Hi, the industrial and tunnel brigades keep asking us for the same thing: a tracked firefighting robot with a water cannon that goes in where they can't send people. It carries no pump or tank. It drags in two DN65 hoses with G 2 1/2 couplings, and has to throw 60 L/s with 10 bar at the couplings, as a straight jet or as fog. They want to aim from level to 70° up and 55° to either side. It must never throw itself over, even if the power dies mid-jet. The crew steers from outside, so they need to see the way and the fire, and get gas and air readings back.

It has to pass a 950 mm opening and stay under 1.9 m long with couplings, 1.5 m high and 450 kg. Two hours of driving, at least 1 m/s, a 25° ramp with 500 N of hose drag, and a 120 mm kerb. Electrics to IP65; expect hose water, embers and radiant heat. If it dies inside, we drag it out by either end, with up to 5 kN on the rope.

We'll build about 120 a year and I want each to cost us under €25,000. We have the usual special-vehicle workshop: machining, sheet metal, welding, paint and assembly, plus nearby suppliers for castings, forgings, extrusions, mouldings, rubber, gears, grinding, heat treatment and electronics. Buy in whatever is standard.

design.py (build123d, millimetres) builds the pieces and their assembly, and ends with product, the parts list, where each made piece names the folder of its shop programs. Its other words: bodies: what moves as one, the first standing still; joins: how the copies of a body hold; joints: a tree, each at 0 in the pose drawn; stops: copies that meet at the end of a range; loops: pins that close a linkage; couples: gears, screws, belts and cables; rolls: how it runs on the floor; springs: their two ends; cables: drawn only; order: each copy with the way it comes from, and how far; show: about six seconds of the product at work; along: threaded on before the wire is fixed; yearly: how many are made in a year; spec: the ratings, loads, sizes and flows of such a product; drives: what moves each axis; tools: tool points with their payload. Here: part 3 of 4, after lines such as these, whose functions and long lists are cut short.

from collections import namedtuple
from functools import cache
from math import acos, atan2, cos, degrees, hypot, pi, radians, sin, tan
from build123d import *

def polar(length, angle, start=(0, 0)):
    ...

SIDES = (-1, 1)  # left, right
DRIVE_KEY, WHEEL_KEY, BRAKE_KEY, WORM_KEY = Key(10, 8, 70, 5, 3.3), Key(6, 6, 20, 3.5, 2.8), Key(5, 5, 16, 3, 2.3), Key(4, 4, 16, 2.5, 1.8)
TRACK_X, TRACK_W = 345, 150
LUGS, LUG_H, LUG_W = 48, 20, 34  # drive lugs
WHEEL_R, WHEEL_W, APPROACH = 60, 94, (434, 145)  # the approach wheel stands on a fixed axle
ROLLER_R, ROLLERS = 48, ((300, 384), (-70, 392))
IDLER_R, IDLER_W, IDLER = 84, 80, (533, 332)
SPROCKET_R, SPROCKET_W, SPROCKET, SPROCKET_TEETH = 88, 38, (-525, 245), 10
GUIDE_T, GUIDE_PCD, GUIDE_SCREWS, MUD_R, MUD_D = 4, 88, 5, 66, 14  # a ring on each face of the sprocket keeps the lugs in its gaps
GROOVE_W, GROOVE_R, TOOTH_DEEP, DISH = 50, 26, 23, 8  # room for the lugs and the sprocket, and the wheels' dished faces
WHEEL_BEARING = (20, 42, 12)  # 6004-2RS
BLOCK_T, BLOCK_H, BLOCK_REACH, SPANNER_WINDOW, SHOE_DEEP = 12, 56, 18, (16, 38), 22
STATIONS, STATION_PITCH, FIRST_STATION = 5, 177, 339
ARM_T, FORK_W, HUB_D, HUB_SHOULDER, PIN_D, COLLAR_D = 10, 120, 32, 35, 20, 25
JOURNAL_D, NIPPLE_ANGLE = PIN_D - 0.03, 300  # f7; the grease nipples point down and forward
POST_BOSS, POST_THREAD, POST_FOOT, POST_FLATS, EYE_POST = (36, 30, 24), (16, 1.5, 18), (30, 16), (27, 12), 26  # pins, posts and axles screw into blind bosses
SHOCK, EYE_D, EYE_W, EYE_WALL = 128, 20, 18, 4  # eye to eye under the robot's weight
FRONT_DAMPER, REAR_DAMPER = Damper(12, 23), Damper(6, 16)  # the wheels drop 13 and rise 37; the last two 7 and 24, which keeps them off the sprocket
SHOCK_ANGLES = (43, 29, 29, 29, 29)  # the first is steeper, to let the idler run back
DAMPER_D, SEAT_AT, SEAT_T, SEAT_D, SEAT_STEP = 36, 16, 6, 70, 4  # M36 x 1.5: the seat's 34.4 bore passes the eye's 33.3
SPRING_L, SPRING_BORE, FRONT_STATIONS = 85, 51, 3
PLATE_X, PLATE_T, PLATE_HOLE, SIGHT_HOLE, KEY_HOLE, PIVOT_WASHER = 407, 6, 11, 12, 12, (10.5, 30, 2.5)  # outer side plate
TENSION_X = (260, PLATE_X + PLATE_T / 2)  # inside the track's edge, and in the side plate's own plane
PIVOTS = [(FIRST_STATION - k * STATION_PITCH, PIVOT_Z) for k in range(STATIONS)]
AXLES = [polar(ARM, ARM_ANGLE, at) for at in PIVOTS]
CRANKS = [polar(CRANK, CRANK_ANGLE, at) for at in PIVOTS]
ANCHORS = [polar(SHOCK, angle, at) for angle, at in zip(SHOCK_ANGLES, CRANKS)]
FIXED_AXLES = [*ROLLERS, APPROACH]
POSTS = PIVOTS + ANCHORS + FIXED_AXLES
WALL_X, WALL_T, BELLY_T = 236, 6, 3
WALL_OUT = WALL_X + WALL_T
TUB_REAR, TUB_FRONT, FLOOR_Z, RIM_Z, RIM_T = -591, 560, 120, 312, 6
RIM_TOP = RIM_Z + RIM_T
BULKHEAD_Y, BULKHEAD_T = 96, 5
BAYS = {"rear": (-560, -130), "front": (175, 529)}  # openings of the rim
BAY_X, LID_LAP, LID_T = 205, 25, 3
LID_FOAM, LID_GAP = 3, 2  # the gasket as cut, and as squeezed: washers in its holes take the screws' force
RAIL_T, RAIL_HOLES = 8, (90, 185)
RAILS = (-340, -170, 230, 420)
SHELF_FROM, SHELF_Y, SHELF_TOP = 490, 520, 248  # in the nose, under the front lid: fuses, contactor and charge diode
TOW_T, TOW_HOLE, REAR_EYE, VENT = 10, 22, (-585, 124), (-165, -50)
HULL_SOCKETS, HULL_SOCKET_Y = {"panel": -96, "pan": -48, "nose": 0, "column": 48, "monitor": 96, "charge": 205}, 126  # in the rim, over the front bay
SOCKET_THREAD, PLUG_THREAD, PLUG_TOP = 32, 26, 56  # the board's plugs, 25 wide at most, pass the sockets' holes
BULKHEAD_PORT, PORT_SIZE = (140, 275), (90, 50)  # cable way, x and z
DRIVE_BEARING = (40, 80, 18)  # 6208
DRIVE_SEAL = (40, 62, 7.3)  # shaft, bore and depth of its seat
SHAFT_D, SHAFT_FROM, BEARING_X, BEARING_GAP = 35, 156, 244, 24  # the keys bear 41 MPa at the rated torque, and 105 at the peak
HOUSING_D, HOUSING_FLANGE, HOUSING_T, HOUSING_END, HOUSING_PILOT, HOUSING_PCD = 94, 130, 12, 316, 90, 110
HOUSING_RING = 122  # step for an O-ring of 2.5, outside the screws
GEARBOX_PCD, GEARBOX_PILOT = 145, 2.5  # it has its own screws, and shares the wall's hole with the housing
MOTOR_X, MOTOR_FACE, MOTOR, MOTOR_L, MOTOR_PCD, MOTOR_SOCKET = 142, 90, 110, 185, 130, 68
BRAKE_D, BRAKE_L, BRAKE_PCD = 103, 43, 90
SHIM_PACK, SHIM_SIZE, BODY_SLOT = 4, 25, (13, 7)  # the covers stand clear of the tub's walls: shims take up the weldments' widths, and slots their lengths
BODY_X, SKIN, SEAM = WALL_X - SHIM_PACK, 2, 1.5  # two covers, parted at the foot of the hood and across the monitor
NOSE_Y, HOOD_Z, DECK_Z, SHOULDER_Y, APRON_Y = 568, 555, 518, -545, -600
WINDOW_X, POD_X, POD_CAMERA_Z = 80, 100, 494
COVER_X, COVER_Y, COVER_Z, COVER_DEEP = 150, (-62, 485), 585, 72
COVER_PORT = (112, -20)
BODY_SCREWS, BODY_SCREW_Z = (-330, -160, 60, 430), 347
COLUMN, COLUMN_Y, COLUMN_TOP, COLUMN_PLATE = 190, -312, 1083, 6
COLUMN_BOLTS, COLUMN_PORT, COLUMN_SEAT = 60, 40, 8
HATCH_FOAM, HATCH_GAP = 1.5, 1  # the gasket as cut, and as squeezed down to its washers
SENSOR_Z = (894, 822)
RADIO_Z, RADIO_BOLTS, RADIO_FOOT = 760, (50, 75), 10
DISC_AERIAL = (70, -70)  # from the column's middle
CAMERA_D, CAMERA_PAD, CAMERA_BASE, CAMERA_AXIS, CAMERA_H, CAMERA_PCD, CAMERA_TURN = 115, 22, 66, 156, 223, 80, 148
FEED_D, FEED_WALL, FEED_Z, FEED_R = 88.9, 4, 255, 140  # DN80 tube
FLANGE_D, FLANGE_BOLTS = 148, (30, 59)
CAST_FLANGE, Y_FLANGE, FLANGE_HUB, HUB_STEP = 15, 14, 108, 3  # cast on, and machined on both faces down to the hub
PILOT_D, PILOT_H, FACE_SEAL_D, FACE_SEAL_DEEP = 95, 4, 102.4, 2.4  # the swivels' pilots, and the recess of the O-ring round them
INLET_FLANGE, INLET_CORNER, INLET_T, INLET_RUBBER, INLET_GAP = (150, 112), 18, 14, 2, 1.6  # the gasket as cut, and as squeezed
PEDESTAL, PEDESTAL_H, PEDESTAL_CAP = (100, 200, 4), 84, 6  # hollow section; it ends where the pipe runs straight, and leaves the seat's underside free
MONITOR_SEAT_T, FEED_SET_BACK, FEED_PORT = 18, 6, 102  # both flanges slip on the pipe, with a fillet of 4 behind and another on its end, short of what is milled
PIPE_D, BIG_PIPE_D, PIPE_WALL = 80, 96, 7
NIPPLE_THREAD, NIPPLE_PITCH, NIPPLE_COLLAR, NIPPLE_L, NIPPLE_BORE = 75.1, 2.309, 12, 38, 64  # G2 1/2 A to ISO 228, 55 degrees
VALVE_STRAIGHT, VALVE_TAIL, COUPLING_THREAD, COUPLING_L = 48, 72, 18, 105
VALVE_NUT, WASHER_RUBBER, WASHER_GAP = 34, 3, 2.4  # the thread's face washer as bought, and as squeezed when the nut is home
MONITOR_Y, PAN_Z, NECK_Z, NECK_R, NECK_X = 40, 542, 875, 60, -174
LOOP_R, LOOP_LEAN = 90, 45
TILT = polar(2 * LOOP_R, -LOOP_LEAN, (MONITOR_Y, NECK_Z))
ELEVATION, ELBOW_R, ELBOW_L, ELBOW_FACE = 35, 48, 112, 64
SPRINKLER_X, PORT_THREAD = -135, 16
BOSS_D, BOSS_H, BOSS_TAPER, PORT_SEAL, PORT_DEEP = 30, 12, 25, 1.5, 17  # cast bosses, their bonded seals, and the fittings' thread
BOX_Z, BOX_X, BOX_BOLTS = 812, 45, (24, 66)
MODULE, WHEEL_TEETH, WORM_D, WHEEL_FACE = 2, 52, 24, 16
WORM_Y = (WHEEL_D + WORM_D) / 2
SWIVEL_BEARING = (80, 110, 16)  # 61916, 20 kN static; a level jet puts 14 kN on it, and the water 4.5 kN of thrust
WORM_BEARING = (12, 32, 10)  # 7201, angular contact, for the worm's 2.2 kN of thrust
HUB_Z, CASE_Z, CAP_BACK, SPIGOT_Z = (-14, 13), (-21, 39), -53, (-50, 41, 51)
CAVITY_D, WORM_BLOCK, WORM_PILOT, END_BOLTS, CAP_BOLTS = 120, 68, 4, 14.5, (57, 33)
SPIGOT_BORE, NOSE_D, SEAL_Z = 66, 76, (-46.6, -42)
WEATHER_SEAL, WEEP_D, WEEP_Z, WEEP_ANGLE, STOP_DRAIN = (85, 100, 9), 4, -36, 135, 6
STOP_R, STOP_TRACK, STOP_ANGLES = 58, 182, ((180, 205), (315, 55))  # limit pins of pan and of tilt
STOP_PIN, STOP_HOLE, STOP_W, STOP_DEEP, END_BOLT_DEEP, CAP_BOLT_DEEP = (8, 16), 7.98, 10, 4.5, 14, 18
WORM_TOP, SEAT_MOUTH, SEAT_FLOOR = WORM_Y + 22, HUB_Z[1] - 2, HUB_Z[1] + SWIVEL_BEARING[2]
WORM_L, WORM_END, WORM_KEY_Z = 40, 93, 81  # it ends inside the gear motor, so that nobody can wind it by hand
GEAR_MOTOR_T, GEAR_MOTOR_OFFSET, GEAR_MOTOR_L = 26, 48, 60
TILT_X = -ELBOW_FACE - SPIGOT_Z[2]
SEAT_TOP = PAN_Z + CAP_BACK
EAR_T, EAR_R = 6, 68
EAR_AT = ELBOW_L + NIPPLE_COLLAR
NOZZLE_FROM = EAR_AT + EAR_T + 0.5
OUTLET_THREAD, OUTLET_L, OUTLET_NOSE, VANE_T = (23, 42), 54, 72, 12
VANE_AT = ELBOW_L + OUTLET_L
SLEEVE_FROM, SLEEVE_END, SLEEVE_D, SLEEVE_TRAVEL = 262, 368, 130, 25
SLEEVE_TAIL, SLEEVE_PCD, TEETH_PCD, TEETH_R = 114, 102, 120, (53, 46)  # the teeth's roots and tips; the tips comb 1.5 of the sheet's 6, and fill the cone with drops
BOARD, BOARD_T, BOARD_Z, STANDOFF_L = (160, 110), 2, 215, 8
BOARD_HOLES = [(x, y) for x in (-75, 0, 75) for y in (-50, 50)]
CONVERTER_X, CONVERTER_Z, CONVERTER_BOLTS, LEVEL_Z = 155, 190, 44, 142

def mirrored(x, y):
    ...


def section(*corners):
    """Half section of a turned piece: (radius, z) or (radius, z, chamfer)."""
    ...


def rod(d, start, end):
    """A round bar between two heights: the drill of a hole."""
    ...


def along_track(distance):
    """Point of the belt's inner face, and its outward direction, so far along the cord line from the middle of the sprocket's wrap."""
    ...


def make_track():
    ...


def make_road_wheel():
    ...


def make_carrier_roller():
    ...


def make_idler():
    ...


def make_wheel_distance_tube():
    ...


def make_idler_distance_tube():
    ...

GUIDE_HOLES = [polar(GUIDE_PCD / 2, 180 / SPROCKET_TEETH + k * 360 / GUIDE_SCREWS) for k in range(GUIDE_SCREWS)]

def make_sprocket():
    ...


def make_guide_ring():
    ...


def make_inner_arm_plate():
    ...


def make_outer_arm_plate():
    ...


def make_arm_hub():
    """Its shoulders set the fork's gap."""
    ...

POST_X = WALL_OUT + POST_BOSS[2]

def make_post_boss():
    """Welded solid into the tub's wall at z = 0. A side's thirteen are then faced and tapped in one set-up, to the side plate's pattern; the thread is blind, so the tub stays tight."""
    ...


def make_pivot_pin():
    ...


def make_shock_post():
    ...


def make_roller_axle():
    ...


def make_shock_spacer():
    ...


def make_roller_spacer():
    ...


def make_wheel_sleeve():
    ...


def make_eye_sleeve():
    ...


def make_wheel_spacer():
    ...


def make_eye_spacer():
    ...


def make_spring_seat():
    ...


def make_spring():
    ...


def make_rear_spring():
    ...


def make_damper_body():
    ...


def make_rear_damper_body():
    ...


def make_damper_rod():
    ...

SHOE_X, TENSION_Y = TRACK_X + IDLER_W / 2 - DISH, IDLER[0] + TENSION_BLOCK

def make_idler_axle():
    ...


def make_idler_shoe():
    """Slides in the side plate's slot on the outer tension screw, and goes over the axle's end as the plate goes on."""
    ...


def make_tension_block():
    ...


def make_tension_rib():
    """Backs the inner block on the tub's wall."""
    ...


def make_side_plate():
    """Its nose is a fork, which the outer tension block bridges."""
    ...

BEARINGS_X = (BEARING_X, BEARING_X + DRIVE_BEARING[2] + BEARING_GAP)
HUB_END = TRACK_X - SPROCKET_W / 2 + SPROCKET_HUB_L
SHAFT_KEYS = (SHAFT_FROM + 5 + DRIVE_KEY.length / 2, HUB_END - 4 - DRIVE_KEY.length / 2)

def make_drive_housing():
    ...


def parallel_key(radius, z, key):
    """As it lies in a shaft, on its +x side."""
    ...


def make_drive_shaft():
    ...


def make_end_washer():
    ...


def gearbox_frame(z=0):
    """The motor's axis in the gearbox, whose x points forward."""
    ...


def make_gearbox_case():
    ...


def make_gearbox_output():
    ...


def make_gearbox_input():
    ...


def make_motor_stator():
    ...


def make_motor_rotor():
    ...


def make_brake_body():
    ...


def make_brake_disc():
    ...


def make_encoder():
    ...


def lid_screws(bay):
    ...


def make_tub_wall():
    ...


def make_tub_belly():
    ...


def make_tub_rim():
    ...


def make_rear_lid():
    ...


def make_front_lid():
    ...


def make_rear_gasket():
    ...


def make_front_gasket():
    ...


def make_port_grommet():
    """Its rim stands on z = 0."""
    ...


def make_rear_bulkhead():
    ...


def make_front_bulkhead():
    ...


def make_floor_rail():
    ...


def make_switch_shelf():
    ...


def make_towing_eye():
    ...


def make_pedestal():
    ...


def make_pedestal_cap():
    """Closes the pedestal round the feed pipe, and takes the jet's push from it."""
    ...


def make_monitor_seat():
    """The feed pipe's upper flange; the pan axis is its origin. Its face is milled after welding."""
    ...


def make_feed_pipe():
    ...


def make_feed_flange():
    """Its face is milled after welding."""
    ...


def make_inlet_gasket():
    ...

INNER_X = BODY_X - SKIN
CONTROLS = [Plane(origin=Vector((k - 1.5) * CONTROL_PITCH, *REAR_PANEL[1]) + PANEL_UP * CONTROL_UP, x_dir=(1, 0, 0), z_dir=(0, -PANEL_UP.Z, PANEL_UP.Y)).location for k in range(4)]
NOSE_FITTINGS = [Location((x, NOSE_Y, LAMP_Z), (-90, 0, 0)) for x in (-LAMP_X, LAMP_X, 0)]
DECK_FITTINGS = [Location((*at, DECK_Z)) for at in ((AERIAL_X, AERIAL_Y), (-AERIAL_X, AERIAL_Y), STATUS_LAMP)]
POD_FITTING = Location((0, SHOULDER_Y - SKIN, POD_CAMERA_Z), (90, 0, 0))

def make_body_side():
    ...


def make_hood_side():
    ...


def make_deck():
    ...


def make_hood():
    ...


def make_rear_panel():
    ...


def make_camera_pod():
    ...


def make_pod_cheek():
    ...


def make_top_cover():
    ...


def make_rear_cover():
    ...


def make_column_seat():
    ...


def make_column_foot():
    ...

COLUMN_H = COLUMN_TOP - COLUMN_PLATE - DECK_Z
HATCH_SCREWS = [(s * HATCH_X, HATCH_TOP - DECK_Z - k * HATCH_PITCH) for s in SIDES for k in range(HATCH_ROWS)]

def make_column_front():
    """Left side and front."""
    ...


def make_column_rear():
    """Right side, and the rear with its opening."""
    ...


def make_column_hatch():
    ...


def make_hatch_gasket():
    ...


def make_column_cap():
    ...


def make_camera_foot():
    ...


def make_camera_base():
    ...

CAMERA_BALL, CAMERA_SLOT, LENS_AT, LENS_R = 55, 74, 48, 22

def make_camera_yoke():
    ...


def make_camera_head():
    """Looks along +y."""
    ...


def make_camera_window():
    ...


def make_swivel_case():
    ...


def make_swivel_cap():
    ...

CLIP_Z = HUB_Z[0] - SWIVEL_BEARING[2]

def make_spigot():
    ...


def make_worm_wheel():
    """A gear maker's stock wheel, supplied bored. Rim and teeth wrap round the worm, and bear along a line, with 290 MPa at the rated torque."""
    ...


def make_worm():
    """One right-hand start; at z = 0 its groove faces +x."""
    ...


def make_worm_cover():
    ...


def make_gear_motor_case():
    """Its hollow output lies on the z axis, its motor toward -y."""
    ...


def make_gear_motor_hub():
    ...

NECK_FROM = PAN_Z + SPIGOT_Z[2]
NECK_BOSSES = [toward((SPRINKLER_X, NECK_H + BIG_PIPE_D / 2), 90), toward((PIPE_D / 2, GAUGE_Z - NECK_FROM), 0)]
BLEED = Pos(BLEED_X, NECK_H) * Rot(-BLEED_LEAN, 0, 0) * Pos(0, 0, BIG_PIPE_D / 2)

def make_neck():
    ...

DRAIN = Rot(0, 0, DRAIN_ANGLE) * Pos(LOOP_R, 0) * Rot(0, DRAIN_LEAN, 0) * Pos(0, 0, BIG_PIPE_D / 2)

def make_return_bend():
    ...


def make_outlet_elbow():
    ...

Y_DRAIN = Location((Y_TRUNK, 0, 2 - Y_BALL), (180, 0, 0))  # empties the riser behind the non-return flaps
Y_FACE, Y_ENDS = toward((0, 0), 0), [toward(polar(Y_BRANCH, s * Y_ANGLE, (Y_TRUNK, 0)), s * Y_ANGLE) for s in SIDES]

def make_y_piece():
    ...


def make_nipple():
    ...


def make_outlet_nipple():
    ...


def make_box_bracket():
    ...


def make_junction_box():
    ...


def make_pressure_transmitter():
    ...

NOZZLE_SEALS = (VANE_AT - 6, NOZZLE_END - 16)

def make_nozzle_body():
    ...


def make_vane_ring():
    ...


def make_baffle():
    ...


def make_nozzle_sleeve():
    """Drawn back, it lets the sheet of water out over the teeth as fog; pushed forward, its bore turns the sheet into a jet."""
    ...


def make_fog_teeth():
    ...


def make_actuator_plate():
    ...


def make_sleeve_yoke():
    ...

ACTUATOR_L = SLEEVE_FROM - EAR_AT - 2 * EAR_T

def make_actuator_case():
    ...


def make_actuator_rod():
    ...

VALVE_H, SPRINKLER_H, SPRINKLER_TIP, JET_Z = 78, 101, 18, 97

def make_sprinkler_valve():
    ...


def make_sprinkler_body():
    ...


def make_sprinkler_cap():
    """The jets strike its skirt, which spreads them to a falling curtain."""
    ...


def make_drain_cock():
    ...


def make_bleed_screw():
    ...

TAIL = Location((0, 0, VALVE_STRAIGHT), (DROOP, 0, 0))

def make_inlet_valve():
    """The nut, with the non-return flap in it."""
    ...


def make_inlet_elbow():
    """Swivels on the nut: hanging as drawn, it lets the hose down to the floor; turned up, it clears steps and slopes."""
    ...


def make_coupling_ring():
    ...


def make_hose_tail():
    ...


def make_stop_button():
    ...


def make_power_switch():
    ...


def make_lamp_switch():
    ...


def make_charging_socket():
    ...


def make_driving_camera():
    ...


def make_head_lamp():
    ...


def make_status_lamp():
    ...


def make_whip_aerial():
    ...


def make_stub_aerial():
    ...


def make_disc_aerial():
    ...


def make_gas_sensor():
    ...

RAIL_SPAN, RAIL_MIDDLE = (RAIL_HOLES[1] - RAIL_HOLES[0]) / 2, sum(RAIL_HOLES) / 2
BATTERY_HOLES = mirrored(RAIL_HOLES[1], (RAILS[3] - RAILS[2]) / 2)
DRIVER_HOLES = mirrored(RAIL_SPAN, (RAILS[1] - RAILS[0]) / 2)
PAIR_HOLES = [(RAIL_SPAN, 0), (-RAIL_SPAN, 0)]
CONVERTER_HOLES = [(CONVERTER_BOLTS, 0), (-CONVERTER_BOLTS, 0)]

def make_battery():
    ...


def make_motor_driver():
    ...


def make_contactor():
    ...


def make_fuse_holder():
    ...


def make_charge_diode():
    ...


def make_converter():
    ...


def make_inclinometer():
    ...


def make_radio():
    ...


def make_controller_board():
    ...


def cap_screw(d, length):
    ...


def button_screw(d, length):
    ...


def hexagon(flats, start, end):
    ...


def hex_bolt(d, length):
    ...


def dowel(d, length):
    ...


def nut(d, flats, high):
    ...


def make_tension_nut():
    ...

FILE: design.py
def clinch_nut(d):
    shank, outside, high = {5: (6.4, 8.7, 2), 6: (8.7, 11, 4)}[d]
    with BuildPart() as part:
        revolve(section((d / 2, -0.9), (shank / 2, -0.9), (shank / 2, 0), (outside / 2, 0), (outside / 2, high), (d / 2, high)), Axis.Z)
    return part.part


def make_body_shim():
    """Drops over its screw."""
    with BuildPart() as shim:
        with BuildSketch():
            RectangleRounded(SHIM_SIZE, SHIM_SIZE, 2)
            with Locations((0, -SHIM_SIZE / 2)):
                SlotCenterToCenter(SHIM_SIZE, BODY_SLOT[1], rotation=90, mode=Mode.SUBTRACT)
        extrude(amount=SHIM_PACK)
    return shim.part


def sleeve_grommet(depth):
    """Its rim stands on z = 0."""
    r = COLUMN_PORT / 2
    with BuildPart() as bush:
        revolve(section((r - 3, -depth - 1), (r + 0.04, -depth - 1, 1), (r + 0.04, 0), (r + 4, 0), (r + 4, 3), (r - 3, 3, 1)), Axis.Z)
    return bush.part


def make_cable_bush():
    """Lines the cable way through the column's foot, the deck and the seat."""
    return sleeve_grommet(COLUMN_PLATE + SKIN + COLUMN_SEAT)


def make_cover_grommet():
    """The monitor's loom is drawn out through it with its plug on."""
    return sleeve_grommet(SKIN + 3)


def make_board_standoff():
    with BuildPart() as standoff:
        add(hexagon(5.5, 0, STANDOFF_L))
        add(rod(3, -6, 0))
        add(rod(3, 2, STANDOFF_L), mode=Mode.SUBTRACT)
    return standoff.part


def make_hull_socket():
    with BuildPart() as socket_:
        add(hexagon(36, 0, 4))
        revolve(section((0, -8), (SOCKET_THREAD / 2, -8, 1), (SOCKET_THREAD / 2, 4), (PLUG_THREAD / 2, 4), (PLUG_THREAD / 2, 20, 1), (0, 20)), Axis.Z)
    return socket_.part


def make_loom_plug():
    """On its socket's axis, with the rim at z = 0."""
    with BuildPart() as plug_:
        revolve(section((0, 20), (PLUG_THREAD / 2, 20), (PLUG_THREAD / 2, 8), (16, 8, 1), (16, 26, 1), (11, 26), (11, PLUG_TOP - 12), (9, PLUG_TOP - 10), (9, PLUG_TOP, 2), (0, PLUG_TOP)), Axis.Z)
    return plug_.part


def make_vent_plug():
    with BuildPart() as plug:
        add(hexagon(24, 0, 5))
        revolve(section((0, -8), (10, -8), (10, 5), (11, 5), (11, 12, 2), (0, 12)), Axis.Z)
    return plug.part


def make_grease_nipple():
    with BuildPart() as nipple:
        add(hexagon(7, 0, 3))
        revolve(section((0, -5), (3, -5), (3, 0), (2.2, 3), (2.2, 6), (3.2, 7.5), (2, 10), (0, 10)), Axis.Z)
    return nipple.part


def ring(bore, outside, width, inner=0, outer=0):
    with BuildPart() as part:
        revolve(section((bore / 2, 0, inner), (outside / 2, 0, outer), (outside / 2, width, outer), (bore / 2, width, inner)), Axis.Z)
    return part.part


def inner_ring(bearing):
    bore, outside, width = bearing
    return ring(bore, bore + 0.32 * (outside - bore), width, inner=0.5)


def outer_ring(bearing):
    bore, outside, width = bearing
    return ring(bore + 0.32 * (outside - bore) + 0.6, outside, width, outer=0.5)


def flanged_bush(bore, outside, flange, length):
    """Its flange stands on z = 0."""
    wall = (outside - bore) / 2
    with BuildPart() as bush:
        revolve(section((bore / 2, wall - length), (outside / 2, wall - length, 0.4), (outside / 2, 0), (flange / 2, 0), (flange / 2, wall), (bore / 2, wall)), Axis.Z)
    return bush.part


def o_ring(bore, cord):
    with BuildPart() as part:
        Torus((bore + cord) / 2, cord / 2)
    return part.part


def lip_seal(shaft, bore, w):
    """Type AS, with a dust lip; its closed back stands on z = 0."""
    r, h = shaft / 2, (bore - shaft) / 2  # h is the room between shaft and housing
    ring = [(0.93, 0), (1, 0.1), (1, 0.9), (0.93, 1), (0.76, 1), (0.72, 0.95), (0.72, 0.28)]
    # the lip touches the shaft at 0.72 of the width: steep (45 deg) on the oil side, shallow (25 deg) on the air side
    lip = [(0.3, 0.28), (0.25, 0.42), (0.3, 0.56), (0.3, 0.76), (0.36, 0.8), (0.36, 0.88), (0.3, 0.95), (0.23, 0.95), (0, 0.72), (0.205, 0.28), (0.22, 0)]
    with BuildPart() as seal:
        with BuildSketch(Plane.XZ):
            with BuildLine():
                Polyline(*[(r + a * h, b * w) for a, b in ring], *[(r + a * w, b * w) for a, b in lip], close=True)
            make_face()
            with Locations((r + 0.34 * w, 0.66 * w)):
                Circle(0.07 * w)  # the garter spring, in its groove, a little to the air side of the edge
            with BuildLine():
                Polyline(*[(r + a * w, b * w) for a, b in [(0.25, 0.02), (0.25, 0.2), (0, 0.1), (0, 0.04)]], close=True)
            make_face()
        revolve(axis=Axis.Z)
    return seal.part


def make_spigot_circlip():
    with BuildPart() as clip:
        add(ring(76.5, 91, 2.5))
        with Locations((-42, 0)):
            Box(20, 9, 10, mode=Mode.SUBTRACT)
    return clip.part


# ======== Places
def frame(origin, x, z):
    return Plane(origin=origin, x_dir=x, z_dir=z).location


def outward(side, x, at, turn=0):
    """On an axis across the robot: z points outward, and x lies at the angle `turn` of the side view."""
    return frame((side * x, *at), (0, *polar(1, turn)), (side, 0, 0))


def inward(side, x, at):
    return frame((side * x, *at), (0, 1, 0), (-side, 0, 0))


def upright(side, x, thickness, at=(0, 0), turn=0):
    """A plate that is drawn in the side view, from x outward."""
    return frame((x if side > 0 else -x - thickness, *at), (0, *polar(1, turn)), (1, 0, 0))


def rearward(x, y, z):
    return frame((x, y, z), (1, 0, 0), (0, -1, 0))


def forward(x, y, z):
    return frame((x, y, z), (-1, 0, 0), (0, 1, 0))


def up(z):
    return Pos(0, 0, z)


def down(z):
    return Pos(0, 0, z) * Rot(180, 0, 0)


def spots(place, points, at):
    return [place * Pos(*p) * at for p in points]


def circle_of(pcd, count, start=0):
    return [polar(pcd / 2, start + k * 360 / count) for k in range(count)]


def copies(piece, places):
    return [piece.moved(place) for place in places]


BOGIES = [(s, k) for s in SIDES for k in range(STATIONS)]
CARRIERS = [(s, at) for s in SIDES for at in FIXED_AXLES]
WHEELS = [*((s, AXLES[k], WHEEL_W) for s, k in BOGIES), *((s, at, WHEEL_W) for s, at in CARRIERS), *((s, IDLER, IDLER_W) for s in SIDES)]
WHEEL_BEARINGS = [outward(s, TRACK_X + x, at) for s, at, width in WHEELS for x in (DISH - width / 2, width / 2 - DISH - WHEEL_BEARING[2])]
DISTANCE_TUBES = [inner * Pos(0, 0, WHEEL_BEARING[2]) for inner in WHEEL_BEARINGS[::2]]
WIDE_WHEELS = len(BOGIES) + len(CARRIERS)
FORK_IN, FORK_OUT = TRACK_X - FORK_W / 2, TRACK_X + FORK_W / 2
SHOCKS = [frame((s * TRACK_X, *CRANKS[k]), (1, 0, 0), (0, *polar(1, SHOCK_ANGLES[k]))) for s, k in BOGIES]
FRONT_SHOCKS, REAR_SHOCKS = ([shock for shock, (_, k) in zip(SHOCKS, BOGIES) if (k < FRONT_STATIONS) == front] for front in (True, False))
HUBS = [outward(s, FORK_IN, PIVOTS[k], NIPPLE_ANGLE) for s, k in BOGIES]
HUB_NIPPLES = [hub * Pos(HUB_SHOULDER / 2, 0, FORK_W / 2) * Rot(0, 90, 0) for hub in HUBS]
TENSIONERS = [frame((s * x, TENSION_Y, IDLER[1]), (s, 0, 0), (0, 1, 0)) for s in SIDES for x in TENSION_X]
RIBS = [frame((s * WALL_OUT, TENSION_Y, IDLER[1] - (BLOCK_H - WALL_T - s * WALL_T) / 2), (s, 0, 0), (0, 0, -s)) for s in SIDES]
DRIVES = [outward(s, 0, SPROCKET) for s in SIDES]
SHAFTS = [outward(s, 0, SPROCKET, along_track(0)[1]) for s in SIDES]
GUIDE_FACES = [shaft * up(TRACK_X + face * (SPROCKET_W / 2 + GUIDE_T)) for shaft in SHAFTS for face in SIDES]
MOTORS = [drive * gearbox_frame(MOTOR_FACE).location for drive in DRIVES]
RAIL_TOP = FLOOR_Z + BELLY_T + RAIL_T
DRIVERS = [Pos(s * RAIL_MIDDLE, (RAILS[0] + RAILS[1]) / 2, RAIL_TOP) for s in SIDES]
CONTACTOR_AT, FUSE_AT, DIODE_AT = (Pos(k * RAIL_MIDDLE, SHELF_Y, SHELF_TOP) for k in (-1, 0, 1))
BATTERY_AT = Pos(0, (RAILS[2] + RAILS[3]) / 2, RAIL_TOP)
BOARD_AT = forward(0, BULKHEAD_Y + BULKHEAD_T, BOARD_Z)
LID_SCREWS = [Pos(*p, RIM_TOP) for bay in BAYS for p in lid_screws(bay)]
PORTS = [way(s * BULKHEAD_PORT[0], end * (BULKHEAD_Y + BULKHEAD_T), BULKHEAD_PORT[1]) for way, end in zip((rearward, forward), SIDES) for s in SIDES]
CONVERTERS = [forward(s * CONVERTER_X, BULKHEAD_Y + BULKHEAD_T, CONVERTER_Z) for s in SIDES]
LEVEL_AT = forward(0, BULKHEAD_Y + BULKHEAD_T, LEVEL_Z)
LOOM_SOCKETS = {name: Pos(x, HULL_SOCKET_Y, RIM_TOP) for name, x in HULL_SOCKETS.items()}

INLET = rearward(0, TUB_REAR, FEED_Z)
Y_FROM = INLET_T + INLET_GAP
Y_AT = frame((0, TUB_REAR - Y_FROM, FEED_Z), (0, -1, 0), (0, 0, 1))
BRANCHES = [Y_AT * end for end in Y_ENDS]
COUPLINGS = [branch * up(NIPPLE_COLLAR) * TAIL * up(VALVE_TAIL) for branch in BRANCHES]

SWIVELS = [frame((0, MONITOR_Y, PAN_Z), (0, 1, 0), (0, 0, 1)), frame((TILT_X, *TILT), (0, *polar(1, 180 - LOOP_LEAN)), (1, 0, 0))]
SPIGOT_TURNS = (90, ELEVATION - 180 + LOOP_LEAN)
SPIGOTS = [swivel * Rot(0, 0, turn) for swivel, turn in zip(SWIVELS, SPIGOT_TURNS)]
WORMS = [swivel * frame((0, WORM_Y, 0), (0, -1, 0), (1, 0, 0)) * Rot(0, 0, WHEEL_TEETH * (turn - 90) % 360) for swivel, turn in zip(SWIVELS, SPIGOT_TURNS)]
GEAR_MOTORS = [swivel * frame((WORM_BLOCK, WORM_Y, 0), (0, 1, 0), (1, 0, 0)) for swivel in SWIVELS]
WORM_COVERS = [swivel * frame((-WORM_BLOCK, WORM_Y, 0), (0, 1, 0), (-1, 0, 0)) for swivel in SWIVELS]
WORM_BEARINGS = [worm * up(z) for worm in WORMS for z in (WORM_PILOT - WORM_BLOCK, WORM_BLOCK - WORM_PILOT - WORM_BEARING[2])]
SWIVEL_BEARINGS = [swivel * up(z) for swivel in SWIVELS for z in (CLIP_Z, HUB_Z[1])]
LOOP_AT = frame((NECK_X, *polar(LOOP_R, 180 - LOOP_LEAN, TILT)), (1, 0, 0), (0, *polar(1, 270 - LOOP_LEAN)))
JET = frame((0, *TILT), (1, 0, 0), (0, *polar(1, ELEVATION)))
ACTUATOR_AT = JET * Pos(EAR_R, 0, EAR_AT + EAR_T)
NECK_AT = rearward(0, MONITOR_Y, NECK_FROM)
BOSSES = [Y_AT * Y_DRAIN, LOOP_AT * DRAIN, Pos(SPRINKLER_X, MONITOR_Y, NECK_Z + BIG_PIPE_D / 2) * Rot(0, 0, 140), NECK_AT * NECK_BOSSES[1]]
SPRINKLER_AT, GAUGE_AT = (boss * up(BOSS_H + PORT_SEAL) for boss in BOSSES[2:])
BRACKET_AT = rearward(0, MONITOR_Y - PIPE_D / 2, BOX_Z)
BOX_AT = BRACKET_AT * Pos(BOX_X, 0, 6)

COLUMN_AT = Pos(0, COLUMN_Y, DECK_Z)
HATCH_AT = rearward(0, COLUMN_Y - COLUMN / 2, DECK_Z)
SENSORS = [HATCH_AT * Pos(0, z - DECK_Z, HATCH_GAP + SKIN) for z in SENSOR_Z]
RADIO_AT = rearward(0, COLUMN_Y + COLUMN / 2 - SKIN, RADIO_Z)
CAMERA_AT = Pos(0, COLUMN_Y, COLUMN_TOP)
HEAD_AT = CAMERA_AT * Rot(0, 0, CAMERA_TURN) * up(CAMERA_AXIS)
DISC_AT = CAMERA_AT * Pos(*DISC_AERIAL)
BODY_FIXINGS = [(s, (y, BODY_SCREW_Z)) for pair in (BODY_SCREWS[:2], BODY_SCREWS[2:]) for s in SIDES for y in pair]
BODY_FITTINGS = [*CONTROLS, *NOSE_FITTINGS, *DECK_FITTINGS, POD_FITTING]

if __name__ == "__main__":
    assembly = Compound(children=[
        make_tub_belly(),  # Tub belly-1
        *copies(make_tub_wall(), [upright(s, WALL_X, WALL_T) for s in SIDES]),  # Tub wall
        up(RIM_Z) * make_tub_rim(),  # Tub rim-1
        rearward(0, -BULKHEAD_Y, 0) * make_rear_bulkhead(),  # Rear bulkhead-1
        forward(0, BULKHEAD_Y, 0) * make_front_bulkhead(),  # Front bulkhead-1
        *copies(make_floor_rail(), [Pos(0, y, FLOOR_Z + BELLY_T) for y in RAILS]),  # Floor rail
        up(SHELF_TOP - RAIL_T) * make_switch_shelf(),  # Switch shelf-1
        *copies(make_towing_eye(), [upright(s, WALL_X - TOW_T, TOW_T, (TUB_FRONT, 264)) for s in SIDES]),  # Towing eye
        make_feed_pipe(),  # Feed pipe-1
        INLET * make_feed_flange(),  # Feed flange-1
        up(RIM_TOP) * make_pedestal(),  # Pedestal-1
        up(RIM_TOP + PEDESTAL_H) * make_pedestal_cap(),  # Pedestal cap-1
        Pos(0, MONITOR_Y, SEAT_TOP - MONITOR_SEAT_T) * make_monitor_seat(),  # Monitor seat-1
        up(RIM_TOP) * make_rear_gasket(),  # Rear gasket-1
        up(RIM_TOP) * make_front_gasket(),  # Front gasket-1
        up(RIM_TOP + LID_GAP) * make_rear_lid(),  # Rear lid-1
        up(RIM_TOP + LID_GAP) * make_front_lid(),  # Front lid-1
        *copies(ring(6.4, 12, LID_GAP), LID_SCREWS),  # Lid washer
        *copies(cap_screw(6, 12), [at * up(LID_GAP + LID_T) for at in LID_SCREWS]),  # Lid screw, thread lock
        *copies(make_port_grommet(), PORTS),  # Port grommet
        Pos(*VENT, RIM_TOP) * make_vent_plug(),  # Vent plug-1
        *copies(make_hull_socket(), LOOM_SOCKETS.values()),  # Hull socket
        *copies(make_loom_plug(), LOOM_SOCKETS.values()),  # Loom plug
        Pos(*COVER_PORT, COVER_Z) * make_cover_grommet(),  # Cover grommet-1

        *copies(make_track(), [upright(s, TRACK_X, 0) for s in SIDES]),  # Track
        *copies(make_side_plate(), [upright(s, PLATE_X, PLATE_T) for s in SIDES]),  # Side plate
        *copies(ring(*PIVOT_WASHER), [outward(s, PLATE_X + PLATE_T, PIVOTS[k]) for s, k in BOGIES]),  # Pivot washer
        *copies(hex_bolt(10, 25), [outward(s, PLATE_X + PLATE_T + PIVOT_WASHER[2] * (at in PIVOTS), at) for s in SIDES for at in POSTS]),  # Side plate bolt, thread lock
        *copies(make_post_boss(), [outward(s, WALL_OUT, at) for s in SIDES for at in POSTS]),  # Post boss
        *copies(make_pivot_pin(), [outward(s, POST_X, PIVOTS[k]) for s, k in BOGIES]),  # Pivot pin
        *copies(make_arm_hub(), HUBS),  # Arm hub
        *copies(make_grease_nipple(), HUB_NIPPLES),  # Arm grease nipple
        *copies(make_inner_arm_plate(), [upright(s, FORK_IN, ARM_T, PIVOTS[k]) for s, k in BOGIES]),  # Inner arm plate
        *copies(make_outer_arm_plate(), [upright(s, FORK_OUT - ARM_T, ARM_T, PIVOTS[k]) for s, k in BOGIES]),  # Outer arm plate
        *copies(flanged_bush(PIN_D, 23, 30, 16.5), [p for s, k in BOGIES for p in (inward(s, FORK_IN, PIVOTS[k]), outward(s, FORK_OUT, PIVOTS[k]))]),  # Arm bush
        *copies(cap_screw(10, FORK_W), [inward(s, FORK_IN, at[k]) for s, k in BOGIES for at in (AXLES, CRANKS)]),  # Fork screw, thread lock
        *copies(make_wheel_sleeve(), [outward(s, FORK_IN, AXLES[k]) for s, k in BOGIES]),  # Wheel sleeve
        *copies(make_wheel_spacer(), [inward(s, FORK_OUT - ARM_T - 0.1, AXLES[k]) for s, k in BOGIES]),  # Wheel spacer
        *copies(make_eye_sleeve(), [outward(s, FORK_IN, CRANKS[k]) for s, k in BOGIES]),  # Eye sleeve
        *copies(make_eye_spacer(), [inward(s, FORK_OUT - ARM_T - 0.1, CRANKS[k]) for s, k in BOGIES]),  # Eye spacer
        *copies(make_road_wheel(), [*(outward(s, TRACK_X, AXLES[k]) for s, k in BOGIES), *(outward(s, TRACK_X, APPROACH) for s in SIDES)]),  # Road wheel
        *copies(inner_ring(WHEEL_BEARING), WHEEL_BEARINGS),  # Wheel bearing inner ring
        *copies(outer_ring(WHEEL_BEARING), WHEEL_BEARINGS),  # Wheel bearing outer ring
        *copies(make_wheel_distance_tube(), DISTANCE_TUBES[:WIDE_WHEELS]),  # Wheel distance tube
        *copies(make_idler_distance_tube(), DISTANCE_TUBES[WIDE_WHEELS:]),  # Idler distance tube
        *copies(make_damper_body(), FRONT_SHOCKS),  # Damper body
        *copies(make_damper_rod(), FRONT_SHOCKS),  # Damper rod
        *copies(make_rear_damper_body(), REAR_SHOCKS),  # Rear damper body
        *copies(make_damper_rod(), REAR_SHOCKS),  # Rear damper rod
        *copies(make_spring_seat(), [shock * up(SEAT_AT) for shock in SHOCKS]),  # Spring seat
        *copies(make_spring(), [shock * up(SEAT_AT + SEAT_T) for shock in FRONT_SHOCKS]),  # Suspension spring
        *copies(make_rear_spring(), [shock * up(SEAT_AT + SEAT_T) for shock in REAR_SHOCKS]),  # Rear spring
        *copies(make_shock_post(), [outward(s, POST_X, ANCHORS[k]) for s, k in BOGIES]),  # Shock post
        *copies(make_shock_spacer(), [inward(s, PLATE_X - 0.1, ANCHORS[k]) for s, k in BOGIES]),  # Shock spacer
        *copies(make_roller_axle(), [outward(s, POST_X, at) for s, at in CARRIERS]),  # Roller axle
        *copies(make_carrier_roller(), [outward(s, TRACK_X, at) for s in SIDES for at in ROLLERS]),  # Carrier roller
        *copies(make_roller_spacer(), [inward(s, PLATE_X - 0.1, at) for s, at in CARRIERS]),  # Roller spacer
        *copies(make_idler(), [outward(s, TRACK_X, IDLER) for s in SIDES]),  # Idler
        *copies(make_idler_axle(), [outward(s, WALL_OUT, IDLER) for s in SIDES]),  # Idler axle
        *copies(make_idler_shoe(), [outward(s, SHOE_X, IDLER) for s in SIDES]),  # Idler shoe
        *copies(make_tension_block(), TENSIONERS),  # Tension block
        *copies(make_tension_rib(), RIBS),  # Tension rib
        *copies(hex_bolt(10, 100), [at * up(BLOCK_T) for at in TENSIONERS]),  # Tension screw
        *copies(make_tension_nut(), [at * down(0) for at in TENSIONERS]),  # Tension nut

        *copies(make_sprocket(), [shaft * up(TRACK_X) for shaft in SHAFTS]),  # Sprocket
        *copies(make_guide_ring(), [face * up(-GUIDE_T * (k % 2)) for k, face in enumerate(GUIDE_FACES)]),  # Guide ring
        *copies(button_screw(6, 16), [p for k, face in enumerate(GUIDE_FACES) for p in spots(face, GUIDE_HOLES, (down, up)[k % 2](0))]),  # Guide screw, thread lock
        *copies(make_drive_shaft(), SHAFTS),  # Drive shaft
        *copies(parallel_key(SHAFT_D / 2, 0, DRIVE_KEY), [shaft * up(z) for shaft in SHAFTS for z in SHAFT_KEYS]),  # Drive key
        *copies(make_end_washer(), [shaft * up(HUB_END) for shaft in SHAFTS]),  # End washer
        *copies(hex_bolt(10, 25), [shaft * up(HUB_END + 5) for shaft in SHAFTS]),  # Sprocket bolt, thread lock
        *copies(make_drive_housing(), [drive * up(WALL_OUT) for drive in DRIVES]),  # Drive housing
        *copies(cap_screw(8, 30), [p for drive in DRIVES for p in spots(drive, circle_of(HOUSING_PCD, 6), up(WALL_OUT + HOUSING_T + 1))]),  # Housing screw, thread lock
        *copies(ring(8.7, 14, 1), [p for drive in DRIVES for p in spots(drive, circle_of(HOUSING_PCD, 6), up(WALL_OUT + HOUSING_T))]),  # Housing screw seal
        *copies(o_ring(HOUSING_RING, 2.5), [drive * up(WALL_OUT + 1) for drive in DRIVES]),  # Housing O-ring
        *copies(inner_ring(DRIVE_BEARING), [drive * up(x) for drive in DRIVES for x in BEARINGS_X]),  # Drive bearing inner ring
        *copies(outer_ring(DRIVE_BEARING), [drive * up(x) for drive in DRIVES for x in BEARINGS_X]),  # Drive bearing outer ring
        *copies(lip_seal(*DRIVE_SEAL[:2], 7), [drive * down(HOUSING_END) for drive in DRIVES]),  # Shaft seal
        *copies(make_gearbox_case(), DRIVES),  # Gearbox case
        *copies(cap_screw(8, 20), [p for drive in DRIVES for p in spots(drive, circle_of(GEARBOX_PCD, 4, 45), up(WALL_OUT + 1))]),  # Gearbox screw, thread lock
        *copies(ring(8.7, 14, 1), [p for drive in DRIVES for p in spots(drive, circle_of(GEARBOX_PCD, 4, 45), up(WALL_OUT))]),  # Gearbox screw seal
        *copies(make_gearbox_output(), SHAFTS),  # Gearbox output
        *copies(make_gearbox_input(), [drive * gearbox_frame().location for drive in DRIVES]),  # Gearbox input
        *copies(make_motor_stator(), MOTORS),  # Track motor stator
        *copies(make_motor_rotor(), MOTORS),  # Track motor rotor
        *copies(cap_screw(8, 30), [p for motor in MOTORS for p in spots(motor, circle_of(MOTOR_PCD, 4, 45), up(12))]),  # Motor screw, thread lock
        *copies(make_brake_body(), [motor * up(MOTOR_L) for motor in MOTORS]),  # Brake body
        *copies(make_brake_disc(), [motor * up(MOTOR_L) for motor in MOTORS]),  # Brake disc
        *copies(cap_screw(5, 55), [p for motor in MOTORS for p in spots(motor, circle_of(BRAKE_PCD, 3, 90), up(MOTOR_L + BRAKE_L))]),  # Brake screw, thread lock
        *copies(make_encoder(), [motor * up(MOTOR_L + BRAKE_L) for motor in MOTORS]),  # Track encoder
        *copies(cap_screw(4, 10), [p for motor in MOTORS for p in spots(motor, circle_of(46, 2), up(MOTOR_L + BRAKE_L + 3))]),  # Encoder screw

        BATTERY_AT * make_battery(),  # Battery-1
        *copies(make_motor_driver(), DRIVERS),  # Motor driver
        CONTACTOR_AT * make_contactor(),  # Contactor-1
        FUSE_AT * make_fuse_holder(),  # Main fuse-1
        DIODE_AT * make_charge_diode(),  # Charge diode-1
        *copies(cap_screw(6, 10), [p for at in (*DRIVERS, CONTACTOR_AT, FUSE_AT, DIODE_AT) for p in spots(at, DRIVER_HOLES if at in DRIVERS else PAIR_HOLES, up(4))]),  # Rail screw, thread lock
        *copies(cap_screw(6, 10), spots(BATTERY_AT, BATTERY_HOLES, up(4))),  # Battery screw, thread lock
        CONVERTERS[0] * make_converter(),  # Converter 24 V-1
        CONVERTERS[1] * make_converter(),  # Converter 12 V-1
        LEVEL_AT * make_inclinometer(),  # Inclinometer-1
        *copies(cap_screw(4, 10), [p for at in (*CONVERTERS, LEVEL_AT) for p in spots(at, CONVERTER_HOLES, up(4))]),  # Converter screw
        *copies(make_board_standoff(), spots(BOARD_AT, BOARD_HOLES, up(0))),  # Board standoff
        BOARD_AT * up(STANDOFF_L) * make_controller_board(),  # Controller board-1
        *copies(cap_screw(3, 6), spots(BOARD_AT, BOARD_HOLES, up(STANDOFF_L + BOARD_T))),  # Board screw

        INLET * up(INLET_T) * make_inlet_gasket(),  # Inlet gasket-1
        *copies(hex_bolt(8, 25), spots(INLET, mirrored(*FLANGE_BOLTS[::-1]), up(Y_FROM + Y_FLANGE))),  # Inlet bolt, thread lock
        Y_AT * make_y_piece(),  # Y-piece-1
        *copies(make_nipple(), BRANCHES),  # Nipple
        *copies(ring(16.7, 24, PORT_SEAL), [boss * up(BOSS_H) for boss in BOSSES]),  # Port seal
        *copies(make_drain_cock(), [boss * up(BOSS_H + PORT_SEAL) for boss in BOSSES[:2]]),  # Drain cock
        *copies(make_inlet_valve(), [branch * up(NIPPLE_COLLAR) for branch in BRANCHES]),  # Inlet check valve
        *copies(make_inlet_elbow(), [branch * up(NIPPLE_COLLAR) for branch in BRANCHES]),  # Inlet elbow
        *copies(ring(NIPPLE_BORE + 1, NIPPLE_THREAD - 1.1, WASHER_RUBBER), [branch * up(NIPPLE_L - (WASHER_RUBBER - WASHER_GAP) / 2) for branch in BRANCHES]),  # Inlet washer
        COUPLINGS[0] * make_coupling_ring(),  # Left coupling ring-1
        COUPLINGS[1] * make_coupling_ring(),  # Right coupling ring-1
        *copies(make_hose_tail(), COUPLINGS),  # Hose tail

        *copies(make_body_side(), [upright(s, INNER_X, SKIN) for s in SIDES]),  # Body side
        *copies(make_hood_side(), [upright(s, INNER_X, SKIN) for s in SIDES]),  # Hood side
        make_deck(),  # Deck-1
        make_hood(),  # Hood-1
        make_rear_panel(),  # Rear panel-1
        up(COVER_Z) * make_top_cover(),  # Top cover-1
        up(COVER_Z) * make_rear_cover(),  # Rear cover-1
        make_camera_pod(),  # Camera pod-1
        *copies(make_pod_cheek(), [upright(s, POD_X - SKIN, SKIN) for s in SIDES]),  # Pod cheek
        COLUMN_AT * down(-SKIN) * make_column_seat(),  # Column seat-1
        *copies(clinch_nut(6), [inward(s, INNER_X, at) for s, at in BODY_FIXINGS]),  # Clinch nut
        *copies(make_body_shim(), [upright(s, BODY_X, SHIM_PACK, at) for s, at in BODY_FIXINGS]),  # Body shim
        *copies(button_screw(6, 20), [outward(s, WALL_OUT, at) for s, at in BODY_FIXINGS]),  # Body screw, thread lock
        CONTROLS[0] * make_stop_button(),  # Emergency stop button-1
        CONTROLS[1] * make_power_switch(),  # Power switch-1
        CONTROLS[2] * make_lamp_switch(),  # Lamp switch-1
        CONTROLS[3] * make_charging_socket(),  # Charging socket-1
        *copies(make_head_lamp(), NOSE_FITTINGS[:2]),  # Head lamp
        *copies(make_driving_camera(), [NOSE_FITTINGS[2], POD_FITTING]),  # Driving camera
        DECK_FITTINGS[0] * make_whip_aerial(),  # Whip aerial-1
        DECK_FITTINGS[1] * make_stub_aerial(),  # Stub aerial-1
        DECK_FITTINGS[2] * make_status_lamp(),  # Status lamp-1
        *copies(nut(22, 27, 5), [*(at * down(-SKIN) for at in BODY_FITTINGS + SENSORS), DISC_AT * down(-COLUMN_PLATE)]),  # Panel nut

        COLUMN_AT * make_column_foot(),  # Column foot-1
        COLUMN_AT * make_column_front(),  # Column front-1
        COLUMN_AT * make_column_rear(),  # Column rear-1
        COLUMN_AT * up(COLUMN_H) * make_column_cap(),  # Column cap-1
        *copies(cap_screw(8, 16), spots(COLUMN_AT, mirrored(COLUMN_BOLTS, COLUMN_BOLTS), up(COLUMN_PLATE))),  # Column screw, thread lock
        COLUMN_AT * up(COLUMN_PLATE) * make_cable_bush(),  # Cable bush-1
        *copies(clinch_nut(5), spots(HATCH_AT, HATCH_SCREWS, down(-SKIN))),  # Hatch nut
        HATCH_AT * make_hatch_gasket(),  # Hatch gasket-1
        *copies(ring(5.3, 10, HATCH_GAP), spots(HATCH_AT, HATCH_SCREWS, up(0))),  # Hatch washer
        HATCH_AT * up(HATCH_GAP) * make_column_hatch(),  # Column hatch-1
        *copies(button_screw(5, 8), spots(HATCH_AT, HATCH_SCREWS, up(HATCH_GAP + SKIN))),  # Hatch screw, thread lock
        SENSORS[0] * make_gas_sensor(),  # Gas sensor-1
        SENSORS[1] * make_gas_sensor(),  # Climate sensor-1
        RADIO_AT * make_radio(),  # Radio-1
        *copies(button_screw(5, 10), spots(RADIO_AT, mirrored(*RADIO_BOLTS), down(-SKIN))),  # Radio screw, thread lock
        DISC_AT * make_disc_aerial(),  # Disc aerial-1
        CAMERA_AT * make_camera_foot(),  # Camera foot-1
        CAMERA_AT * make_camera_base(),  # Camera base-1
        CAMERA_AT * Rot(0, 0, CAMERA_TURN) * make_camera_yoke(),  # Camera yoke-1
        HEAD_AT * make_camera_head(),  # Camera head-1
        HEAD_AT * forward(0, LENS_AT, 0) * make_camera_window(),  # Camera window-1
        *copies(cap_screw(6, 16), spots(CAMERA_AT, circle_of(CAMERA_PCD, 4), down(-COLUMN_PLATE))),  # Camera screw

        *copies(make_swivel_case(), SWIVELS),  # Swivel case
        *copies(make_swivel_cap(), SWIVELS),  # Swivel cap
        *copies(cap_screw(6, 35), [p for at in SWIVELS for p in spots(at, mirrored(*CAP_BOLTS), down(CAP_BACK + 7))]),  # Cap screw
        *copies(cap_screw(8, 40), spots(SWIVELS[0], mirrored(*FLANGE_BOLTS), down(CAP_BACK - MONITOR_SEAT_T))),  # Seat screw
        *copies(cap_screw(8, 30), spots(SWIVELS[1], mirrored(*FLANGE_BOLTS), down(CAP_BACK - CAST_FLANGE))),  # Swivel screw
        *copies(make_spigot(), SPIGOTS),  # Spigot
        *copies(make_worm_wheel(), SPIGOTS),  # Worm wheel
        *copies(parallel_key(SWIVEL_BEARING[0] / 2, 0, WHEEL_KEY), [at * up(sum(HUB_Z) / 2) for at in SPIGOTS]),  # Wheel key
        *copies(make_spigot_circlip(), [at * up(CLIP_Z - 2.55) for at in SPIGOTS]),  # Spigot circlip
        *copies(inner_ring(SWIVEL_BEARING), SWIVEL_BEARINGS),  # Swivel bearing inner ring
        *copies(outer_ring(SWIVEL_BEARING), SWIVEL_BEARINGS),  # Swivel bearing outer ring
        *copies(o_ring(75, 3.5), [at * up(sum(SEAL_Z) / 2) for at in SWIVELS]),  # Swivel O-ring
        *copies(o_ring(PILOT_D, 3), [at * up(z) for at in SWIVELS for z in (CAP_BACK - FACE_SEAL_DEEP / 2, SPIGOT_Z[2] + FACE_SEAL_DEEP / 2)]),  # Flange O-ring
        *copies(lip_seal(*WEATHER_SEAL), [at * down(CASE_Z[1]) for at in SWIVELS]),  # Weather seal
        *copies(dowel(*STOP_PIN), [at * Pos(*polar(STOP_R, a), SPIGOT_Z[2] - STOP_PIN[1]) for at, pair in zip(SPIGOTS, STOP_ANGLES) for a in pair]),  # Limit pin
        *copies(make_grease_nipple(), [at * forward(0, WORM_TOP, 0) for at in SWIVELS]),  # Grease nipple
        *copies(make_worm(), WORMS),  # Worm
        *copies(inner_ring(WORM_BEARING), WORM_BEARINGS),  # Worm bearing inner ring
        *copies(outer_ring(WORM_BEARING), WORM_BEARINGS),  # Worm bearing outer ring
        *copies(parallel_key(WORM_BEARING[0] / 2, 0, WORM_KEY), [at * up(WORM_KEY_Z) for at in WORMS]),  # Worm key
        *copies(make_worm_cover(), WORM_COVERS),  # Worm cover
        *copies(cap_screw(4, 16), [p for at in WORM_COVERS for p in spots(at, mirrored(END_BOLTS, END_BOLTS), up(6))]),  # Worm cover screw
        *copies(make_gear_motor_case(), GEAR_MOTORS),  # Gear motor case
        *copies(make_gear_motor_hub(), [at * up(WORM_BLOCK) for at in WORMS]),  # Gear motor hub
        *copies(cap_screw(4, 35), [p for at in GEAR_MOTORS for p in spots(at, mirrored(END_BOLTS, END_BOLTS), up(GEAR_MOTOR_T))]),  # Gear motor screw

        *copies(cap_screw(8, 25), [p for at in SPIGOTS for p in spots(at, mirrored(*FLANGE_BOLTS), up(SPIGOT_Z[2] + CAST_FLANGE))]),  # Flange screw
        NECK_AT * make_neck(),  # Neck-1
        NECK_AT * BLEED * make_bleed_screw(),  # Bleed screw-1
        GAUGE_AT * make_pressure_transmitter(),  # Pressure transmitter-1
        LOOP_AT * make_return_bend(),  # Return bend-1
        BRACKET_AT * make_box_bracket(),  # Box bracket-1
        BOX_AT * make_junction_box(),  # Junction box-1
        *copies(cap_screw(5, 10), spots(BOX_AT, mirrored(*BOX_BOLTS), up(4))),  # Box screw, thread lock
        SPRINKLER_AT * make_sprinkler_valve(),  # Sprinkler valve-1
        SPRINKLER_AT * up(VALVE_H) * make_sprinkler_body(),  # Sprinkler body-1
        SPRINKLER_AT * up(VALVE_H + SPRINKLER_H) * make_sprinkler_cap(),  # Sprinkler cap-1

        JET * Rot(90, 0, 0) * make_outlet_elbow(),  # Outlet elbow-1
        JET * up(ELBOW_L) * make_outlet_nipple(),  # Outlet nipple-1
        JET * up(NOZZLE_SEALS[0]) * o_ring(72, 3),  # Nozzle O-ring-1
        JET * up(EAR_AT) * make_actuator_plate(),  # Actuator plate-1
        JET * make_nozzle_body(),  # Nozzle body-1
        JET * up(VANE_AT) * make_vane_ring(),  # Vane ring-1
        JET * make_baffle(),  # Baffle-1
        JET * down(VANE_AT) * cap_screw(10, 30),  # Baffle screw, thread lock-1
        JET * up(NOZZLE_SEALS[1]) * o_ring(85, 3),  # Sleeve O-ring-1
        JET * make_nozzle_sleeve(),  # Nozzle sleeve-1
        JET * up(SLEEVE_FROM - EAR_T) * make_sleeve_yoke(),  # Sleeve yoke-1
        JET * up(SLEEVE_END) * make_fog_teeth(),  # Fog teeth-1
        *copies(cap_screw(4, 12), spots(JET, circle_of(SLEEVE_PCD, 3), down(SLEEVE_FROM - EAR_T)) + spots(JET, circle_of(TEETH_PCD, 3, 60), up(SLEEVE_END + 3))),  # Sleeve screw, thread lock
        ACTUATOR_AT * make_actuator_case(),  # Sleeve actuator case-1

        ACTUATOR_AT * make_actuator_rod(),  # Sleeve actuator rod-1
        *copies(cap_screw(5, 16), spots(ACTUATOR_AT, [(0, 10), (0, -10)], down(-EAR_T))),  # Actuator screw
        ACTUATOR_AT * up(ACTUATOR_L + EAR_T) * cap_screw(6, 16),  # Rod screw, thread lock-1
    ])


# ======== Pieces
STEEL, STRONG, STAINLESS = "mild steel S235", "structural steel S355", "stainless steel 304"
ALU, ALU_SHEET, ALU_CAST = "aluminium 6061-T6", "aluminium 5052-H32", "aluminium A356"
RED, BLACK, GREY, ZINC = "#cf1a26 paint", "#1b1c1b paint", "#4b4649 paint", "zinc steel"
X, Y, Z = [1, 0, 0], [0, 1, 0], [0, 0, 1]


def made(material, finish, *names, **more):
    return {name: {"folder": name.lower().replace(" ", "_").replace("-", "_"), "material": material, "finish": finish, **more} for name in names}


def bought(what, *names, **more):
    return {name: {"bought": what, **more} for name in names}


def outdoor(what, *names):
    return bought(what, *names, material=STAINLESS, finish="stainless steel")


def thread(male, d, pitch, start, end):
    ends = [list(p) if isinstance(p, tuple) else [0, 0, p] for p in (start, end)]
    return {"male": male, "d": d, "pitch": pitch, "from": ends[0], "to": ends[1]}


def tapped(d, pitch, points, start, end):
    return [thread(False, d, pitch, (*p, start), (*p, end)) for p in points]


def fitting(what, name, finish, grams, material="brass"):
    return bought(what, name, material=material, finish=finish, grams=grams, threads=[thread(True, 22, 1, 0, -16)])


def unit(what, material, **parts):
    """The parts of one bought unit: name=(finish, grams, threads)."""
    return {name.replace("_", " "): {"bought": what, "material": material, "finish": p[0], "grams": p[1], **({"threads": p[2]} if len(p) > 2 else {})} for name, p in parts.items()}


def damper_name(damper):
    return f"damper {SHOCK + damper.droop} eye to eye, stroke {sum(damper)}, polymer-lined eyes 20, threaded body, rubber bump stop"


DAMPER_THREAD, STUD_THREAD = [thread(True, DAMPER_D, 1.5, 14, 40)], [thread(True, *POST_THREAD[:2], -3, -POST_THREAD[2])]
RING_THREAD = [thread(False, NIPPLE_THREAD, NIPPLE_PITCH, -COUPLING_THREAD, 0)]
PIECES = {
    **made(STEEL, BLACK, "Tub belly", "Tub wall", "Tub rim", "Rear bulkhead", "Front bulkhead", "Floor rail", "Switch shelf", "Towing eye", "Pedestal", "Pedestal cap", "Rear lid", "Front lid"),
    **made(STEEL, BLACK, "Tension block", "Tension rib", "Side plate"),
    **made(STRONG, BLACK, "Arm hub", "Inner arm plate", "Outer arm plate", "Guide ring"),
    **made(STRONG, BLACK, "Post boss", threads=[thread(False, *POST_THREAD[:2], POST_BOSS[2], 0)]),
    **made("stainless steel 420", "stainless steel", "Pivot pin", "Shock post", threads=STUD_THREAD),
    **made("steel C45", ZINC, "Roller axle", threads=STUD_THREAD),
    **made(STAINLESS, BLACK, "Feed pipe", "Feed flange", "Monitor seat"),
    **made("rubber EPDM", "black rubber", "Inlet gasket"),
    **made("foam", "black rubber", "Rear gasket", "Front gasket", "Hatch gasket"),  # closed-cell EPDM, self-adhesive
    **made("steel C45", ZINC, "Idler axle", "Idler shoe"),
    **made("steel C45", BLACK, "Sprocket", "Drive housing"),
    **made("alloy steel 42CrMo4", "blackened steel", "Drive shaft", "Worm"),
    **made("free-cutting steel 11SMnPb30", ZINC, "Wheel sleeve", "Eye sleeve", "Wheel spacer", "Eye spacer", "Shock spacer", "Roller spacer", "End washer"),
    **made("free-cutting steel 11SMnPb30", ZINC, "Wheel distance tube", "Idler distance tube"),
    **made(ALU, "#171817 anodised aluminium", "Road wheel", "Carrier roller", "Idler"),
    **made("spring steel", "#3a1416 paint", "Suspension spring", "Rear spring"),
    **made(ALU, "#141414 anodised aluminium", "Spring seat"),
    **made("steel DC01", RED, "Body side", "Hood side", "Deck", "Hood", "Rear panel", "Top cover", "Rear cover", "Camera pod", "Pod cheek", "Column front", "Column rear", "Column hatch"),
    **made(STEEL, RED, "Column seat", "Column foot", "Column cap"),
    **made(ALU_CAST, RED, "Y-piece"),
    **made(ALU_CAST, GREY, "Neck", "Return bend", "Outlet elbow"),
    **made(ALU, GREY, "Swivel case", "Swivel cap", "Worm cover"),
    **made(ALU_SHEET, GREY, "Box bracket", "Actuator plate", "Sleeve yoke"),
    **made(ALU, "#232323 paint", "Nipple", threads=[thread(True, NIPPLE_THREAD, NIPPLE_PITCH, NIPPLE_COLLAR + 5, NIPPLE_L)]),
    **made(ALU, GREY, "Outlet nipple", threads=[thread(True, NIPPLE_THREAD, NIPPLE_PITCH, *OUTLET_THREAD)]),
    **made(ALU, "dark grey anodised aluminium", "Nozzle body", threads=[thread(False, NIPPLE_THREAD, NIPPLE_PITCH, NOZZLE_FROM, ELBOW_L + OUTLET_THREAD[1] + 1.5)]),
    **made(ALU, "#77777a anodised aluminium", "Nozzle sleeve", "Baffle"),
    **made(ALU_SHEET, "#77777a anodised aluminium", "Vane ring"),
    **made(STAINLESS, "stainless steel", "Spigot", "Fog teeth"),
    **made(ALU, "#77777a anodised aluminium", "Sprinkler body", threads=[thread(True, PORT_THREAD, 1.5, -3, -20), thread(True, PORT_THREAD, 1.5, SPRINKLER_H + 3, SPRINKLER_H + SPRINKLER_TIP)]),
    **made(ALU, "#141414 anodised aluminium", "Sprinkler cap", threads=[thread(False, PORT_THREAD, 1.5, 0, SPRINKLER_TIP)]),
    **made("FR4", "green", "Controller board"),

    **bought(f"rubber track {TRACK_W} x 60 x {LUGS}, flame-retardant, steel cords and cores", "Track", material="rubber", finish="#1a1b1a rubber", grams=16500),
    **unit(damper_name(FRONT_DAMPER), "steel C45", Damper_body=("blackened steel", 360, DAMPER_THREAD), Damper_rod=("blackened steel", 230)),
    **unit(damper_name(REAR_DAMPER), "steel C45", Rear_damper_body=("blackened steel", 400, DAMPER_THREAD), Rear_damper_rod=("blackened steel", 230)),
    **unit("right-angle planetary gearbox 25:1, size 120, hollow shaft 35, 230 N m, 368 N m peak", "cast iron",
           Gearbox_case=("grey paint", 8600, tapped(8, 1.25, circle_of(HOUSING_PCD, 6) + circle_of(GEARBOX_PCD, 4, 45), WALL_X, WALL_X - 16)
                         + [thread(False, 8, 1.25, (MOTOR_FACE, y, MOTOR_X + z), (MOTOR_FACE - 20, y, MOTOR_X + z)) for y, z in circle_of(MOTOR_PCD, 4, 45)]),
           Gearbox_output=("steel", 1350), Gearbox_input=("steel", 290)),
    **unit("brushless motor 48 V 1.8 kW 3000 rpm 5.7 N m, frame 110, Hall sensors", "electrical steel M400-50A",
           Track_motor_stator=("black paint", 6600, tapped(5, 0.8, circle_of(BRAKE_PCD, 3, 90), MOTOR_L, MOTOR_L - 14)), Track_motor_rotor=("steel", 2900)),
    **unit("spring-applied brake 8 N m, 24 V, bore 14, 103 x 42.8", STEEL, Brake_body=(ZINC, 1356, tapped(4, 0.7, circle_of(46, 2), BRAKE_L, BRAKE_L - 10)), Brake_disc=("black linings", 144)),
    **bought("incremental encoder 1024 lines, 5 V, bore 14", "Track encoder", material="PBT-GF30", finish="black plastic", grams=45),
    **unit("offset gear motor 24 V 42 W, 90 rpm, 4.5 N m, hollow shaft 12, multi-turn absolute encoder SSI, IP67", "aluminium A380", Gear_motor_case=("black paint", 620), Gear_motor_hub=("steel", 60)),
    **unit("electric linear actuator 24 V, 500 N, 15 mm/s, stroke 25, potentiometer, IP67", "aluminium A380",
           Sleeve_actuator_case=("black paint", 330, tapped(5, 0.8, [(0, 10), (0, -10)], 0, 12)), Sleeve_actuator_rod=("stainless steel", 50, [thread(False, 6, 1, ACTUATOR_L, ACTUATOR_L - 14)])),
